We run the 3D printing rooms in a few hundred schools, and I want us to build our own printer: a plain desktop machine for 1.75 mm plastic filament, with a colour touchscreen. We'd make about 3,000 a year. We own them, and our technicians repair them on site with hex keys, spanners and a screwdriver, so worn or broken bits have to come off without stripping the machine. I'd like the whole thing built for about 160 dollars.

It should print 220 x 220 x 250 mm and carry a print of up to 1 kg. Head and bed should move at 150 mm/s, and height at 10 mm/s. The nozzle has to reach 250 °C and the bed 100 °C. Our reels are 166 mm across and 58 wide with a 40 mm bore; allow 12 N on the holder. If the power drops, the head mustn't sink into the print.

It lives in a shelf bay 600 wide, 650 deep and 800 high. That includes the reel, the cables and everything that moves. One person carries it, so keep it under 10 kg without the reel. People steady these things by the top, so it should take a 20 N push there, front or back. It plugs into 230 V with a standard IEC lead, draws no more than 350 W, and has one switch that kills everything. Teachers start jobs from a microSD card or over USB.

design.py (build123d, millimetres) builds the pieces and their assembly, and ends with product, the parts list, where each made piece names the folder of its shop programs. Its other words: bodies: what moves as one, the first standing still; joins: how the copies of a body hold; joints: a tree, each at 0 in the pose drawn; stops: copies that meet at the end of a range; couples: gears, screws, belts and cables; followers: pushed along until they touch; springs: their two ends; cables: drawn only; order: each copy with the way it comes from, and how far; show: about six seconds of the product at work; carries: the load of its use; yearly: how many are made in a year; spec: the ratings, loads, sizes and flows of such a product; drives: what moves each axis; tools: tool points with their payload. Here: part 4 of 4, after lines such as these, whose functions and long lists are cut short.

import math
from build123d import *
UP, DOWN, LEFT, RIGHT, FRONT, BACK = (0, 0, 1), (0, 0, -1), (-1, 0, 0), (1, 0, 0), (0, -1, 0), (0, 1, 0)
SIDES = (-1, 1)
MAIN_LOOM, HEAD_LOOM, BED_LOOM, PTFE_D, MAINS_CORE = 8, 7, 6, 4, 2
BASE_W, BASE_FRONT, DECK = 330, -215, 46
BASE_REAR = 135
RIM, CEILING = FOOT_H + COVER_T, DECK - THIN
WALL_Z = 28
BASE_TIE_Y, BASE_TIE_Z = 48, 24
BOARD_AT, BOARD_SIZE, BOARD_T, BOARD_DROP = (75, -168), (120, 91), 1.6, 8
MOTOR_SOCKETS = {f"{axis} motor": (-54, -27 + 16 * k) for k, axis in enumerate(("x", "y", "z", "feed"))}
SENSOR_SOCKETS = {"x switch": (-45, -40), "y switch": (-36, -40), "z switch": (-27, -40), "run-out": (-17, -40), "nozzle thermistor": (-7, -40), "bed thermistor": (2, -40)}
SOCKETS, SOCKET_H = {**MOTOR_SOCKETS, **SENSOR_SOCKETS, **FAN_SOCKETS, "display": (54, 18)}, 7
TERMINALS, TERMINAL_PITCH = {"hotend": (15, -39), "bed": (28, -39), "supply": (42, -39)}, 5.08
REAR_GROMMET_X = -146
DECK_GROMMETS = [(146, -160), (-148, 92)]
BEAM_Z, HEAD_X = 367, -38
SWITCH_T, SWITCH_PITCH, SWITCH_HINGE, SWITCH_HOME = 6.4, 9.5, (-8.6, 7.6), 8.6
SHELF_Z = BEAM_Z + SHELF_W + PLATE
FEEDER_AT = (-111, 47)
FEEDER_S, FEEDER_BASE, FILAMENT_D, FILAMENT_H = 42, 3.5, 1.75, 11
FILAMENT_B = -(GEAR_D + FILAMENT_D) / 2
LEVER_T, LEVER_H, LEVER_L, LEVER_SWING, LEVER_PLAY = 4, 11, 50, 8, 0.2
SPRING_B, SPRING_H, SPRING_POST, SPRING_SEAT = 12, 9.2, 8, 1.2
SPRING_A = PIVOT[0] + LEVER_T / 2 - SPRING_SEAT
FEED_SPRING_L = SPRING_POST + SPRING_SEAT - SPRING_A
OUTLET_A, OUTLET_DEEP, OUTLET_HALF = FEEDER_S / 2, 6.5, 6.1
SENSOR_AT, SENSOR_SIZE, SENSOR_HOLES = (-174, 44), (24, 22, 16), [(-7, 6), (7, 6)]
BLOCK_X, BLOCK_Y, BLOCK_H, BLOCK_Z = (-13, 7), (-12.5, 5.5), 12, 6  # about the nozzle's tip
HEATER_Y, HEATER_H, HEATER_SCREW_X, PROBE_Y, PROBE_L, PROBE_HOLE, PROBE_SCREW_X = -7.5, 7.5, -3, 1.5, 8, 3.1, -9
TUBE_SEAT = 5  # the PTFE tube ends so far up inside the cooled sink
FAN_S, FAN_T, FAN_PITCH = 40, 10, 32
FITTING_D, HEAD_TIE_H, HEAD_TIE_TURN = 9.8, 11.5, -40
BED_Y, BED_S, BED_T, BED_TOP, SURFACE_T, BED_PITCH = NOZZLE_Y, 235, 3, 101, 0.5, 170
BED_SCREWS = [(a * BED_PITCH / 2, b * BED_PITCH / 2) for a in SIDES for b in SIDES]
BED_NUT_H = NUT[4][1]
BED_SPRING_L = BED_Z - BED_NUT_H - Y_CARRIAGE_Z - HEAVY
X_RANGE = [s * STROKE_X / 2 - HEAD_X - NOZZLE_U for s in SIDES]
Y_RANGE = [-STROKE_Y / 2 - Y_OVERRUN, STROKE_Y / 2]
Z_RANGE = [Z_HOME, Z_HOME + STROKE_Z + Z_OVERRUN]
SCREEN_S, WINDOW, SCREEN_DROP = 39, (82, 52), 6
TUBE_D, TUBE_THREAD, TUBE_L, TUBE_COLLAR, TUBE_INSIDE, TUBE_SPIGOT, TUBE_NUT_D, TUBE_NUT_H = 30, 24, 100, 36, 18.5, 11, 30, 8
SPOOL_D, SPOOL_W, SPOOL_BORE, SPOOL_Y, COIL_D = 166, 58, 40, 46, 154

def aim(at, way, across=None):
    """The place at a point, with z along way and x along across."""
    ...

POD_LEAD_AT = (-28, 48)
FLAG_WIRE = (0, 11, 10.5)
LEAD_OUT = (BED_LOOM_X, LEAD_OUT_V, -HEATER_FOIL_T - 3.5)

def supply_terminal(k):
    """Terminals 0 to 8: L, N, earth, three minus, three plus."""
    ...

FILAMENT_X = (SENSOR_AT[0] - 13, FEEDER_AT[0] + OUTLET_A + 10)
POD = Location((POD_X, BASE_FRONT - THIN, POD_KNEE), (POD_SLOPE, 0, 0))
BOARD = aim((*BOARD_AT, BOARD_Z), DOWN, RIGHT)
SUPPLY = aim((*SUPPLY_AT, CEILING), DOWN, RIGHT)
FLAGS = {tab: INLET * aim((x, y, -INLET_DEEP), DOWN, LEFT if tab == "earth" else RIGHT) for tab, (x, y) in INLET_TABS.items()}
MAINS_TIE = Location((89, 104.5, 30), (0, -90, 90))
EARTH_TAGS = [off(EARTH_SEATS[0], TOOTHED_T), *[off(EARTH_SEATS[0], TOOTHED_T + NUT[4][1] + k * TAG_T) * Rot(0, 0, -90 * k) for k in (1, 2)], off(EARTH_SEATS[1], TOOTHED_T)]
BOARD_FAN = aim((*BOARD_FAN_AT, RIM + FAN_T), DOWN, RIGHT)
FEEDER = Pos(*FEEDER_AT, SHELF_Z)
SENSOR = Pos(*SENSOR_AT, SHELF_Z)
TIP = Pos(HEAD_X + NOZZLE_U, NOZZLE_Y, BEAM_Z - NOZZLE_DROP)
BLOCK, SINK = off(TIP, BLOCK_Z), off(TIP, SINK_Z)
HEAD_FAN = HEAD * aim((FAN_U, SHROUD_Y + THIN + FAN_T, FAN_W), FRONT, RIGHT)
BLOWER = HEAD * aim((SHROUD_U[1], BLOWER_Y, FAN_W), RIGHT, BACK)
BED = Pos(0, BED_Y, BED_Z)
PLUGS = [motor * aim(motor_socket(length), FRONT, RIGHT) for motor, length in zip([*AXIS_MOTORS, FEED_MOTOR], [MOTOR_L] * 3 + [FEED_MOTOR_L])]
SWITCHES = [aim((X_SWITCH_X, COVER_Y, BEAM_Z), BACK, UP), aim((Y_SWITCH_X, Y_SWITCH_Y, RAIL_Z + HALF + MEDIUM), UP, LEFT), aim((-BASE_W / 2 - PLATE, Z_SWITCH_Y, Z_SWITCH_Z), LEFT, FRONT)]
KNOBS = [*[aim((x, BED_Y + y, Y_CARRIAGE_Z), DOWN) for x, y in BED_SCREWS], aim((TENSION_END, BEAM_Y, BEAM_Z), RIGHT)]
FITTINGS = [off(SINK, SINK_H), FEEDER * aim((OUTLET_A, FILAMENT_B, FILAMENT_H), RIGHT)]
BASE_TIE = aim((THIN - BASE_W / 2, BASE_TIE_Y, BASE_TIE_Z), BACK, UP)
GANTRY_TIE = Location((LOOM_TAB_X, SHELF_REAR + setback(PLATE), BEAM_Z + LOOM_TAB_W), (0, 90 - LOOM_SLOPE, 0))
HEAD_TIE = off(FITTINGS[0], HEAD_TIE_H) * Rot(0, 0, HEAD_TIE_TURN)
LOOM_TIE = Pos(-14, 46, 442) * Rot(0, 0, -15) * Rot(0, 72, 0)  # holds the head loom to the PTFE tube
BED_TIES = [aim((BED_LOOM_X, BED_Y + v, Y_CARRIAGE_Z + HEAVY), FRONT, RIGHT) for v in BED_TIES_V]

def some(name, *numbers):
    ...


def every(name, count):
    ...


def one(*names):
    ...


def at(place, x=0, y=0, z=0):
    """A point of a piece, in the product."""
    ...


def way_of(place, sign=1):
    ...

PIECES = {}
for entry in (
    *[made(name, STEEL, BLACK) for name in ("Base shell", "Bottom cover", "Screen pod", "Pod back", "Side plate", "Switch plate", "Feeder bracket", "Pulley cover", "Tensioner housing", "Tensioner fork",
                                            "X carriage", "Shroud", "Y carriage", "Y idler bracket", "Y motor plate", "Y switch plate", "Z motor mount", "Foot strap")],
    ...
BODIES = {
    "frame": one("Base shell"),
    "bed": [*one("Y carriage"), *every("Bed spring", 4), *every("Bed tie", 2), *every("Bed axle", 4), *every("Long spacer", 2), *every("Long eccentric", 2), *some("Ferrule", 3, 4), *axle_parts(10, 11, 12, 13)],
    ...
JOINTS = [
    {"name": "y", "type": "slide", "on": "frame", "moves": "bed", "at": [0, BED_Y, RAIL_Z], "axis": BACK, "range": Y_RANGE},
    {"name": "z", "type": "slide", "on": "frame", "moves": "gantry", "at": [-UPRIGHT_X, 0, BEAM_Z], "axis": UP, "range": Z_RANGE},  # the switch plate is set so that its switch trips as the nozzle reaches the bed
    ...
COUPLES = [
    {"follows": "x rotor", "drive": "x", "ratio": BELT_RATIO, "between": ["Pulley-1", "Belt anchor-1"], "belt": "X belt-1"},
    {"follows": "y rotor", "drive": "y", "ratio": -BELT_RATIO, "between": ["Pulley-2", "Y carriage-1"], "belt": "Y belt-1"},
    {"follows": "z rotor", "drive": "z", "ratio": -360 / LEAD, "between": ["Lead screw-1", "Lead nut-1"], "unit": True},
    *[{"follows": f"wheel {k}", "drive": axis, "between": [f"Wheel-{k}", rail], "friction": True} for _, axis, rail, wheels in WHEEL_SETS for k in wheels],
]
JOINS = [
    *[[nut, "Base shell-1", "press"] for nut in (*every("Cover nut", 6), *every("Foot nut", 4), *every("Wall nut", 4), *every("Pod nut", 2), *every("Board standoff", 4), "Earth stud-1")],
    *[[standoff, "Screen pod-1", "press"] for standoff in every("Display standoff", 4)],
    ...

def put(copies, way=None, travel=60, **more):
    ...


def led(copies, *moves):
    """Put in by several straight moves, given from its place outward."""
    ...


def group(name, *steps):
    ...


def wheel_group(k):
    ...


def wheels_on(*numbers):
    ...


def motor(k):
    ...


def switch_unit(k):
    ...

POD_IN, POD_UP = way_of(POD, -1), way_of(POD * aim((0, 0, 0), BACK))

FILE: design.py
# Hammer nuts are started on their screws and slide into the slot with their plate; only the two of the spool arm lie loose, in a level slot
# Belts are threaded with their ferrules already crimped on, and laid round their idlers before tensioner and idler bracket are screwed tight
# The X idler's axle is drawn for that, as a ferrule has no room between idler and fork
# Thread locker goes on the set screws of pulleys and gear, on the X idler's axle and on the plain nuts of head and gantry
ORDER = [
    *[wheel_group(k) for k in range(1, 14)],
    *[group(f"hand wheel {k}", put(f"Hand wheel-{k}"), put(f"Hand wheel nut-{k}", way_of(place), 20)) for k, place in enumerate(KNOBS, 1)],
    group("x belt", put("X belt-1"), put(some("Ferrule", 1, 2), in_place="threaded")),
    group("y belt", put("Y belt-1"), put(some("Ferrule", 3, 4), in_place="threaded")),
    group("y carriage", put("Y carriage-1"), put(every("Long spacer", 2) + every("Long eccentric", 2), DOWN), *[put(wheel, DOWN) for wheel in wheels_on(10, 11, 12, 13)],
          put(every("Bed axle", 4), DOWN), put(some("Axle washer", 3, 4), UP), put(some("Axle nut", 10, 11, 12, 13), UP)),
    group("y drive", put("Y motor plate-1"), put(motor(2), LEFT), put(every("Y motor screw", 4), RIGHT), put("Pulley-2", RIGHT), put("Pulley screw-3", FRONT), put("Pulley screw-4", DOWN),
          put(every("Y plate screw", 2), LEFT), put(every("Y plate slot nut", 2), RIGHT)),
    group("y switch", put("Y switch plate-1"), put(switch_unit(2), UP), put(some("Switch screw", 3, 4), UP), put(every("Y switch plate screw", 2), UP), put(every("Y switch slot nut", 2), DOWN)),
    group("y idler", put("Y idler bracket-1"), put(["Idler-2", "Idler hub-2"], UP), put(every("Idler spacer", 2), UP), put("Y idler axle-1", RIGHT), put("Y idler nut-1", LEFT),
          *[step for s, pair in zip(SIDES, ((1, 2), (3, 4))) for step in (put(some("Bracket screw", *pair), (s, 0, 0)), led(some("Bracket slot nut", *pair), (-10 * s, 0, 0), (0, 0, 40)))]),
    group("bed", put("Bed plate-1"), put("Bed heater-1", DOWN), put(every("Bed screw", 4), UP), put(every("Bed nut", 4), DOWN)),
    group("side plate", put("Side plate-1"), put(some("Side screw", 3, 4), RIGHT), put(some("Side slot nut", 3, 4), LEFT)),
    group("z drive", put(motor(3)), put("Z motor mount-1", UP), put(every("Z motor screw", 4), UP)),
    group("z switch", put("Switch plate-1"), put(switch_unit(3), LEFT), put(some("Switch screw", 5, 6), LEFT), put(some("Side screw", 1, 2), LEFT), put(some("Side slot nut", 1, 2), RIGHT)),
    group("hotend", put("Heater block-1"), put("Heat break-1", UP), put("Nozzle-1", DOWN), put(one("Cartridge heater", "Thermistor"), LEFT), put(some("Hotend set screw", 2, 3), DOWN),
          put("Heat sink-1", UP), put("Hotend set screw-1", FRONT), put("Tube fitting-1", UP), put("Sock-1", DOWN)),
    group("shroud", put("Shroud-1"), put(one("Blower", "Blower rotor"), RIGHT), put("Air duct-1", RIGHT), put(every("Blower screw", 2) + every("Duct screw", 2), RIGHT),
          put(one("Fan frame", "Fan rotor"), BACK), put(every("Head fan screw", 2), FRONT), led(every("Head fan nut", 2), (0, 8, 0), (0, 0, -60))),
    group("head", put("X carriage-1"), put(["Spacer-5", "Spacer-6", "Eccentric-3"], BACK), *[put(wheel, BACK) for wheel in wheels_on(7, 8, 9)], put(some("Axle", 4, 5), FRONT), put("Axle-6", BACK),
          put(some("Axle nut", 7, 8), BACK), put("Axle washer-2", FRONT), put("Axle nut-9", FRONT), put(every("Anchor post", 2), BACK), put("Belt anchor-1", BACK), put(every("Anchor screw", 2), BACK),
          put(every("Sink post", 2), FRONT), put("@hotend", FRONT), put(every("Sink screw", 2), FRONT), put("@shroud", FRONT), put(every("Shroud screw", 2), FRONT)),
    group("lever", put("Feeder lever-1"), put("Roller insert-1", UP), put(one("Roller inner ring", "Roller outer ring"), UP), put("Roller washer-1", UP), put("Roller screw-1", UP)),
    group("feeder body", put("Feeder body-1"), put("Outlet insert-1", RIGHT)),
    group("feeder", put("Feeder bracket-1"), put("Lead nut-1", DOWN), put(every("Lead nut screw", 2), UP), put(one("Feed motor caps", "Feed motor stator", "Feed motor shaft"), DOWN, 120), put("@feeder body", UP),
          put([*every("Feeder screw", 2), "Feeder flush screw-1"], UP), put("Drive gear-1", UP), put("Gear screw-1", FRONT), put("Pivot bush-1", UP), put("@lever", UP), put("Pivot washer-1", UP), put("Pivot screw-1", UP),
          put("Feeder spring-1", UP), put("Tube fitting-2", RIGHT), put("Run-out sensor-1", UP), put(every("Sensor screw", 2), UP), put(every("Sensor nut", 2), DOWN)),
    group("pulley cover", put("Pulley cover-1"), put(switch_unit(1), BACK), put(every("Switch screw", 2), FRONT), put(every("Switch nut", 2), BACK)),
    group("right plate", put("Right plate-1"), put(every("Axle", 3), FRONT), put(["Spacer-3", "Spacer-4", "Eccentric-2"], BACK), *[put(wheel, BACK) for wheel in wheels_on(4, 5, 6)], put(some("Axle nut", 4, 5, 6), BACK)),
    group("fork", put("Tensioner fork-1"), put("Tensioner stud-1", LEFT), put("X idler nut-1", BACK), put(one("Idler", "Idler hub"), LEFT)),
    group("tensioner", put("Tensioner housing-1"), put("@fork", LEFT, 80), put("X idler axle-1", FRONT), put("@hand wheel 5", RIGHT),
          put(every("Tensioner screw", 2), FRONT), put(every("Tensioner slot nut", 2), BACK)),
    group("gantry", put("X beam-1"), put("@head", RIGHT, 280),
          group("left plate", put("Left plate-1"), put(every("Long axle", 3), FRONT)), put("@left plate", BACK), put(every("Beam screw", 3), BACK),
          put(["Spacer-1", "Spacer-2", "Eccentric-1"], BACK), *[put(wheel, BACK) for wheel in wheels_on(1, 2, 3)], put(some("Spacer", 7, 8, 9), BACK), put("@feeder", BACK), put("Axle washer-1", BACK), put(some("Axle nut", 1, 2, 3), BACK),
          put("@right plate", BACK), put(some("Beam screw", 4, 5), BACK), put(motor(1), BACK, 100), put(every("Cover post", 4), FRONT), put("Pulley-1", FRONT), put("Pulley screw-1", RIGHT, 8), put("Pulley screw-2", UP),
          put("@tensioner", RIGHT), put("@x belt", in_place="threaded"),
          put("@pulley cover", FRONT), put(every("Pulley cover screw", 4), FRONT), put("Motor plug-1", LEFT), put("Motor plug-4", BACK)),
    group("top bar", put("Top bar-1"), put("Arm slot nut-2", LEFT), put("Arm slot nut-1", LEFT), put("End cap-1", LEFT), put("End cap-2", RIGHT)),
    group("spool arm", put("Spool arm-1"), put("Spool tube-1", BACK), put("Spool nut-1", FRONT)),
    group("pod back", put("Pod back-1"), put(every("Pod back nut", 2), way_of(POD * aim((0, 0, 0), FRONT)))),
    group("pod", put("Screen pod-1"), put(every("Display standoff", 4), way_of(POD)), put(one("Display board", "Display glass", "Display panel"), POD_IN, 40), put(every("Display screw", 4), POD_IN, 40),
          put("@pod back", POD_IN, 40), put(every("Pod back screw", 2), POD_UP)),
    group("cover", put("Bottom cover-1"), put(["Fan frame-2", "Fan rotor-2"], UP), put(every("Board fan screw", 2), DOWN), put(every("Board fan nut", 2), UP),
          put("Earth screw-1", DOWN), put("Toothed washer-2", UP), put("Earth terminal-4", UP), put("Earth nut-2", UP)),
    *[group(f"foot strap {k}", put(f"Foot strap-{k}"), put(f"Strap nut-{k}", UP)) for k in (1, 2)],
    put("Base shell-1"),  # its clinch nuts, standoffs and stud go into the flat blank, before it is folded and coated
    *[led([f"{name}-{k}" for name, ks in (("Cover nut", covers), ("Foot nut", feet)) for k in ks], (0, 0, 3), (-25 * s, 0, 0), (0, 0, -40)) for s, covers, feet in ((-1, (1, 2, 3), (1, 2)), (1, (4, 5, 6), (3, 4)))],
    led(some("Wall nut", 1, 2), (30, 0, 0), (0, 0, -40)), led(some("Wall nut", 3, 4), (-30, 0, 0), (0, 0, -40)), led(every("Pod nut", 2), (0, 5, 0), (-25, 0, 0), (0, 0, -40)),
    put([*every("Board standoff", 4), "Earth stud-1"], UP), put(some("Grommet", 1, 2), UP), put("Rear grommet-1", BACK), put(one("Inlet", "Rocker"), BACK), led(every("Flag terminal", 3), (0, -10, 0), (0, 0, -40)),
    put("Cross member-1", DOWN), put("Y rail-1", UP), put(every("Rail bolt", 2) + every("Rail screw", 2), DOWN),
    put("Power supply-1", DOWN), put(every("Supply screw", 4), UP), *[put(piece, DOWN) for piece in (*one("Toothed washer", "Earth terminal", "Main earth nut"), *some("Earth terminal", 2, 3), "Earth nut-1")],
    led("Mainboard-1", (0, 4, 0), (0, 0, -60)), put(every("Board screw", 4), DOWN),
    put("@y carriage", FRONT, 320), put("@y idler", FRONT), put("@y switch", BACK), put("@y drive", BACK),
    put("@y belt", in_place="threaded"),
    put(every("Bed spring", 4), UP), put("@bed", UP), *[led(f"@hand wheel {k}", (0, 0, -16.5), (80 * s, 0, 0)) for k, s in enumerate((-1, -1, 1, 1), 1)], put("Print surface-1", UP),
    put(every("Upright", 2), UP), put(every("Upright bolt", 4), DOWN),
    put("@z switch", UP, 460), put("@side plate", UP, 460), put(some("Wall screw", 1, 2), LEFT), put(some("Wall screw", 3, 4), RIGHT),
    led("@z drive", (2, 0, 0), (0, 120, 0)), put(every("Mount screw", 2), BACK), put("Coupler-1", UP), put("@gantry", UP, 200), put("Lead screw-1", UP, 400), put(every("Coupler screw", 2), BACK), put(some("Motor plug", 2, 3), BACK),
    put("@top bar", UP), put(every("Top bolt", 4), UP), put("@spool arm", UP), put(every("Arm screw", 2), UP, 12),
    put(one("Base tie", "Gantry tie", "Head tie", "Loom tie", "Mains tie") + every("Bed tie", 2), in_place="tied"),
    put("@pod", FRONT), put(every("Pod screw", 2), FRONT), put("@cover", DOWN), put(every("Cover screw", 4), DOWN),
    *[put(f"@foot strap {k}", DOWN) for k in (1, 2)], put(every("Strap screw", 2) + every("Strap end screw", 2), DOWN),
    put(every("Foot", 2) + every("Rear foot", 2), DOWN), put(every("Foot screw", 4), DOWN),
    led(one("Spool", "Filament coil"), (0, 0, (SPOOL_BORE - TUBE_D) / 2), (0, 100, 0)), put("Filament-1", LEFT, 130), put("Vase-1", FRONT, 260),
]


def stop(body, point, way=None):
    return body, Vector(point), way and Vector(way)


def along(body, *points):
    return [stop(body, point) for point in points]


def end(body, place, point, way):
    """A cable's end at a point of a piece; way is in the piece's own axes."""
    return stop(body, at(place, *point), way_of(place * aim(point, way)))


def cable(d, finish, *stops):
    """Where a stop has no way of its own, the cable runs as the circle through its neighbours does."""
    through = []
    for k, (body, point, way) in enumerate(stops):
        if not way:
            before, after = point - stops[k - 1][1], stops[k + 1][1] - point
            way = before.normalized() * after.length + after.normalized() * before.length
        through.append([body, [round(v, 2) for v in point], [round(v, 3) for v in way.normalized()]])
    return {"d": d, "finish": finish, "through": through}


# Supply rails
#   230 V, 3.4 A: inlet with a T5 A fuse and switch in the live core, to the supply's L and N. The inlet's tabs are covered, and both cores are tied together at the supply.
#   Earth goes to the stud, and on to supply and cover, through toothed washers on bare pads. The switch cuts all drives and heaters.
#   24 V, 14.6 A: supply to the mainboard's J1 on two 1.5 mm2 cores; fuse F1, 15 A, for those and the bed's 1.5 mm2 cores. Bed 9.2 A, four drivers 0.5 A each.
#   The firmware holds the bed's heater to 90%, so that the socket gives 343 W at most.
#   The thin leads have fuses of their own: F2, 3 A, for the hotend's 1.7 A; F3, 0.5 A and self-resetting, for three fans of 0.1 A each.
#   5 V, 1 A from the mainboard's step-down converter: display and gate driver. 3.3 V, 0.3 A from its regulator: processor, USB bridge, card, switches, thermistors.
# Drivers and inputs
#   X, Y, Z and feed motors: A4988 modules A1 to A4, set to 1 A, four cores each. X and feed in the main loom, Y beside it, Z in the bed loom.
#   Bed heater Q2 and its thermistor: bed loom. Hotend heater Q1, blower Q3, head fan and nozzle thermistor: main loom, then head loom.
#   X switch and run-out sensor: main loom; Y switch beside it; Z switch: bed loom. Board fan and display: leads of their own.
SLEEVE, RED, BLUE, BROWN, EARTH = "black rubber", "red plastic", "blue plastic", "brown plastic", "#8fb020 plastic"
LEAD_D, CORE = 3, 1.2  # a sleeved lead of two to four cores, and a single core
LOW = RIM + 7.7  # looms pass between the cover and the cross member
MAIN_Y, BED_LOOM_Y, LOOM_X = -100, -90, -70
POLES = ((RED, -1), (SLEEVE, 1))


def loom_start(y):
    return stop("frame", (LOOM_X, y, LOW), LEFT)


def from_board(name, loom_y):
    """The lead from a socket of the mainboard into a loom."""
    x, y, z = at(BOARD, *SOCKETS[name], BOARD_T + SOCKET_H)
    if name in MOTOR_SOCKETS:
        turn = [stop("frame", (x - 11, y, LOW), LEFT)]
    else:
        turn = [stop("frame", (x, y + 11, LOW), BACK), stop("frame", (x, loom_y - 12, LOW), BACK), stop("frame", (x - 12, loom_y, LOW), LEFT)]
    return cable(LEAD_D, SLEEVE, stop("frame", (x, y, z), DOWN), *turn, loom_start(loom_y))


def at_terminal(name, side, way):
    x, y = TERMINALS[name]
    return stop("frame", at(BOARD, x + side * TERMINAL_PITCH / 2, y - 4, BOARD_T + 4), way)


def at_supply(k, way):
    return stop("frame", at(SUPPLY, *(supply_terminal(k) + Vector(6.5, 0, -4))), way)


def at_inlet(tab):
    return end("frame", FLAGS[tab], FLAG_WIRE, BACK)


def at_plug(body, k):
    return end(body, PLUGS[k], (0, 0, 3), UP)


def at_switch(body, k, side):
    return end(body, SWITCHES[k], (8 * side, -9.3, SWITCH_T / 2), FRONT)


def against(place):
    """The same stop, passed the other way."""
    return stop(place[0], place[1], -place[2])


# Where the looms branch
REAR_EXIT, DECK_EXIT = stop("frame", (REAR_GROMMET_X, BASE_REAR + 5, WALL_Z), BACK), stop("frame", (*DECK_GROMMETS[1], DECK), UP)
TIE, INTO_HEAD = stop("gantry", (-113, 98, 353), (0.45, -0.2, 0.87)), end("head", HEAD_TIE, ((FITTING_D + HEAD_LOOM) / 2 + 2, 0, 10), DOWN)
THROUGH_TIE = [INTO_HEAD, end("head", HEAD_TIE, ((FITTING_D + HEAD_LOOM) / 2, 0, 0), DOWN)]
X_LEAD = stop("gantry", (-222, 26, 329), (0.85, 0.4, -0.3))
TO_TIE = [stop("gantry", (-150, 76, 356), (0.75, 0.25, 0.6)), stop("gantry", (-121, 88, 372), (0.9, 0.4, -0.1)), against(TIE)]
CABLES = [
    cable(MAINS_CORE, BROWN, at_inlet("live"), stop("frame", (104, 101, 22.5), LEFT), end("frame", MAINS_TIE, (MAINS_CORE / 2, 0, 0), UP), at_supply(0, LEFT)),
    cable(MAINS_CORE, BLUE, at_inlet("neutral"), stop("frame", (104, 101, 30.5), LEFT), end("frame", MAINS_TIE, (-MAINS_CORE / 2, 0, 0), UP), at_supply(1, LEFT)),
    cable(2, EARTH, at_inlet("earth"), stop("frame", (124, 94, 26.5), FRONT), end("frame", EARTH_TAGS[0], (17, 0, 2.15), LEFT)),
    cable(2, EARTH, end("frame", EARTH_TAGS[1], (17, 0, 2.15), RIGHT), stop("frame", (88, 65, 36), BACK), stop("frame", (88, 81, 32), BACK), at_supply(2, LEFT)),
    cable(2, EARTH, end("frame", EARTH_TAGS[2], (17, 0, 2.15), RIGHT), *along("frame", (120, 19, 35), (136, 18, 33), (142, 50, 30), (139, 72, 22)), end("frame", EARTH_TAGS[3], (17, 0, 2.15), LEFT)),
    *[cable(3, finish, at_supply(k, RIGHT), stop("frame", (x, 24, LOW), FRONT), stop("frame", (x, -25, LOW), FRONT), at_terminal("supply", side, FRONT)) for (finish, side), k, x in zip(POLES, (6, 5), (104, 112))],
    *[cable(d, finish, at_terminal(name, side, BACK), stop("frame", (BOARD_AT[0] + TERMINALS[name][0] - 26, y + side * 2.5, LOW), LEFT), loom_start(y))
      for name, d, y in (("hotend", 2, MAIN_Y), ("bed", 2.6, BED_LOOM_Y)) for finish, side in POLES],
    *[from_board(name, BED_LOOM_Y if name in ("z motor", "z switch", "bed thermistor") else MAIN_Y) for name in (*MOTOR_SOCKETS, *SENSOR_SOCKETS, "head fan", "blower")],
    *[cable(CORE, finish, end("frame", BOARD_FAN, (FAN_S / 2, -15 + side, 5), RIGHT), stop("frame", (92, -198 - side, LOW - 2), RIGHT), stop("frame", (118, -178 - side, LOW - 2)),
            end("frame", BOARD * Pos(0, 1.25 * side), (*SOCKETS["board fan"], BOARD_T + SOCKET_H), DOWN)) for finish, side in POLES],
    cable(LEAD_D, "grey plastic", end("frame", BOARD, (*SOCKETS["display"], BOARD_T + SOCKET_H), UP), stop("frame", (137.5, -173, 16.5), (0.55, 0.84, 0)), stop("frame", (*DECK_GROMMETS[0], 32), UP),
          stop("frame", (*DECK_GROMMETS[0], DECK + 2), UP), end("frame", POD, (*POD_LEAD_AT, -SCREEN_DROP - BOARD_T - 6), UP)),
    # Main loom, and the head loom that runs on from it
    cable(MAIN_LOOM, SLEEVE, loom_start(MAIN_Y), stop("frame", (-128, MAIN_Y, LOW + 1), LEFT), stop("frame", (-158.5, -69, LOW + 1), BACK), stop("frame", (-158.5, 12, LOW + 1), BACK), end("frame", BASE_TIE, (0, MAIN_LOOM / 2, 0), UP),
          stop("frame", (-158, 88, BASE_TIE_Z)), stop("frame", (REAR_GROMMET_X, BASE_REAR - 6, WALL_Z), BACK), REAR_EXIT),
    cable(MAIN_LOOM, SLEEVE, REAR_EXIT, stop("frame", (-182, 172, 19), LEFT), *along("frame", (-262, 156, 13), (-298, 140, 42), (-283, 126, 94)), TIE),
    cable(HEAD_LOOM, SLEEVE, TIE, end("gantry", GANTRY_TIE, (0, HEAD_LOOM / 2, 0), UP), stop("gantry", (-70, 69, 417)), end("gantry", LOOM_TIE, (HEAD_LOOM / 2, 0, 0), UP),
          *along("gantry", (26, 34, 450), (47, 0, 460)), *along("head", (20, -44, 457), (-3, -58, 428)), INTO_HEAD),
    *[cable(1.8, RED, *THROUGH_TIE, stop("head", (-24, -65.5 + side, 378), LEFT), stop("head", (-43 + side, -63 + side, 360), DOWN), end("head", BLOCK, (BLOCK_X[0], HEATER_Y + side, HEATER_H), RIGHT)) for side in SIDES],
    *[cable(1, "white plastic", *THROUGH_TIE, stop("head", (-24, -62.5, 378 + side), LEFT), stop("head", (-41, -54 + side, 360), DOWN), end("head", BLOCK, (BLOCK_X[0], PROBE_Y + 0.7 * side, HEATER_H), RIGHT)) for side in SIDES],
    *[cable(CORE, finish, *THROUGH_TIE, stop("head", (-9 + side, -62, 377), DOWN), end("head", HEAD_FAN, (18, 12 + side, 0), UP)) for finish, side in POLES],
    *[cable(CORE, finish, *THROUGH_TIE, stop("head", (-7, -54 + side, 381), RIGHT), stop("head", (-1, -50 + side, 385), RIGHT), end("head", BLOWER, (8 + side, FAN_S / 2, FAN_T / 2), FRONT)) for finish, side in POLES],
    cable(LEAD_D, SLEEVE, at_plug("gantry", 0), *along("gantry", (-241, 18, 364), (-252, 20, 351), (-243, 22, 339)), X_LEAD),
    *[cable(CORE, finish, at_switch("gantry", 0, side), stop("gantry", (-209, -40, BEAM_Z - 4 + side), LEFT), *along("gantry", (-219, -26, 358 + side), (-229, 8, 338 + side)), X_LEAD) for finish, side in POLES],
    cable(3.6, SLEEVE, X_LEAD, stop("gantry", (-190, 52, 326)), *TO_TIE),
    cable(LEAD_D, SLEEVE, at_plug("gantry", 3), stop("gantry", (-108, 94, 370)), against(TIE)),
    *[cable(CORE, finish, end("gantry", SENSOR, (-SENSOR_SIZE[0] / 2 - 4, 5 + side, SENSOR_SIZE[2] - 6), LEFT),
            *along("gantry", *[(x, y + side, z) for x, y, z in ((-210, 47, 423), (-228, 44, 412), (-227, 46, 395), (-180, 70, 378))]), *TO_TIE[1:]) for finish, side in POLES],
    cable(LEAD_D, SLEEVE, at_plug("frame", 1), *along("frame", (-76, 234, 55), (-134, 196, 33)), against(REAR_EXIT)),
    *[cable(CORE, finish, at_switch("frame", 1, side), *along("frame", *[(x, y, z + side) for x, y, z in ((24, 160, 73), (26, 182, 48), (0, 198, 30), (-122, 178, 27))]), against(REAR_EXIT)) for finish, side in POLES],
    # Bed loom
    cable(BED_LOOM, SLEEVE, loom_start(BED_LOOM_Y), stop("frame", (-120, BED_LOOM_Y, LOW), LEFT), stop("frame", (-145, -65, LOW), BACK), stop("frame", (-148, 12, LOW), BACK),
          end("frame", BASE_TIE, (0, MAIN_LOOM + BED_LOOM / 2, 0), UP), stop("frame", (-147, 72, BASE_TIE_Z), BACK), stop("frame", (*DECK_GROMMETS[1], DECK - 3), UP), DECK_EXIT),
    cable(BED_LOOM, SLEEVE, DECK_EXIT, stop("frame", (*DECK_GROMMETS[1], DECK + 4), UP), *along("frame", (-145, 112, 76), (-130, 150, 84)),  # 250 long to the first tie; the front of the stroke needs 175
          *along("bed", (-97, 166, 85), (-71, 134, 83)), *[end("bed", tie, (0, BED_LOOM / 2, 0), UP) for tie in BED_TIES[::-1]], end("plate", BED, Vector(LEAD_OUT) + Vector(0, 7, 0), FRONT)),
    cable(LEAD_D, SLEEVE, at_plug("frame", 2), stop("frame", (-146, 80, 57), BACK), against(DECK_EXIT)),
    *[cable(CORE, finish, at_switch("frame", 2, side), *along("frame", *[(x, y, z + side) for x, y, z in ((-170.5, 45, 62), (-164, 70, 58), (-152, 86, 57))]), against(DECK_EXIT)) for finish, side in POLES],
    # The PTFE tube 4 x 2, which is countersunk at the feeder and butts on the heat break inside the sink, and the filament from the spool
    cable(PTFE_D, "white plastic", *[end("gantry", FITTINGS[1], (0, 0, z), UP) for z in (-OUTLET_DEEP, 16.7)], end("gantry", LOOM_TIE, (-PTFE_D / 2, 0, 0), UP), *along("gantry", (24, 28, 454), (41, -6, 459)),
          *along("head", (16, -40, 458), (-12, -52, 428)), end("head", FITTINGS[0], (0, 0, 16.7), DOWN), end("head", SINK, (0, 0, TUBE_SEAT), DOWN)),
    cable(FILAMENT_D, "#f08060 plastic", stop("frame", (-259, 75, 572), (0.25, 0, -0.97)), *along("frame", (-244, 76, 528), (-223, 82, 498), (-205, 84, 468), (-198, 60, 438)),
          stop("gantry", (FILAMENT_X[0], FEEDER_AT[1] + FILAMENT_B, SHELF_Z + FILAMENT_H), RIGHT)),
]

product = {
    "name": "Creasee touchscreen FDM printer",
    "yearly": 3000,
    "pieces": PIECES,
    "bodies": BODIES,
    "joins": JOINS,
    "joints": JOINTS,
    "couples": COUPLES,
    "followers": [{"joint": f"{axis} switch", "between": [f"Switch lever-{k}", cam], "toward": -1} for k, (axis, cam) in enumerate(zip("xyz", one("X carriage", "Y carriage", "Feeder bracket")), 1)],
    "springs": [{"copy": "Feeder spring-1", "from": ["lever", at(FEEDER, SPRING_A, SPRING_B, SPRING_H)], "to": ["gantry", at(FEEDER, SPRING_A + FEED_SPRING_L, SPRING_B, SPRING_H)]},
                *[{"copy": f"Bed spring-{k}", "from": ["bed", at(BED, x, y, -BED_NUT_H - BED_SPRING_L)], "to": ["plate", at(BED, x, y, -BED_NUT_H)]} for k, (x, y) in enumerate(BED_SCREWS, 1)]],
    "stops": [{"joint": "x", "at": X_RANGE[0], "between": one("X carriage", "Pulley cover")},
              {"joint": "lever", "at": LEVER_SWING, "between": one("Feeder lever", "Feeder body")}, {"joint": "lever", "at": 0, "between": one("Roller outer ring", "Filament")},
              {"joint": "z", "at": Z_RANGE[1], "between": one("Wheel", "End cap")}, {"joint": "bed float", "at": 0, "between": one("Hand wheel", "Y carriage")}],
    # 0.28 N m on a pulley of 6.37 radius is 44 N; on a lead of 8, at 30% with the wheels' drag, it is 66 N. Half of each is rated.
    # That lead doesn't lock itself: without power the gantry turns it back with 6 N mm, against the motor's detent of about 15.
    "drives": [
        {"joint": "x", "by": ["Motor stator-1", "Motor shaft-1"], "rated": 22, "peak": 44, "speed": 150},
        {"joint": "y", "by": ["Motor stator-2", "Motor shaft-2"], "rated": 22, "peak": 44, "speed": 150},
        {"joint": "z", "by": ["Motor stator-3", "Motor shaft-3"], "rated": 33, "peak": 66, "speed": 10},
        {"joint": "feed", "by": one("Feed motor stator", "Feed motor shaft"), "rated": 0.2, "peak": 0.4, "speed": 470},
    ],
    "tools": [{"on": "Nozzle-1", "at": at(TIP), "payload_kg": 0}, {"on": "Print surface-1", "at": [0, BED_Y, BED_TOP], "payload_kg": 1}],
    "cables": CABLES,
    "order": ORDER,
    "show": [
        {"move": {"z": -9, "x": -45, "y": 0}, "seconds": 0.7},
        {"move": {"x": 18, "y": 63, "feed": 90}, "seconds": 0.7},
        {"move": {"x": 81, "y": 0, "feed": 180}, "seconds": 0.7},
        {"move": {"x": 18, "y": -63, "feed": 270}, "seconds": 0.7},
        {"move": {"x": -45, "y": 0, "feed": 360}, "seconds": 0.7},
        {"move": {"z": 20, "x": X_RANGE[1], "y": Y_RANGE[0], "feed": 300}, "seconds": 1.2},
        {"move": {"z": -150}, "seconds": 1.5},
        {"move": {"z": 0}, "seconds": 1.2},
        {"move": {"x": 0, "y": 0}, "seconds": 0.9},
    ],
    "carries": [{"on": ["Print surface-1"], "newtons": 10}, {"on": ["Spool tube-1"], "newtons": 12}],
    "spec": {"grams": 8700, "volts": 230, "watts": 350, "hot": {"Cartridge heater-1": 250, "Bed heater-1": 100}},
}
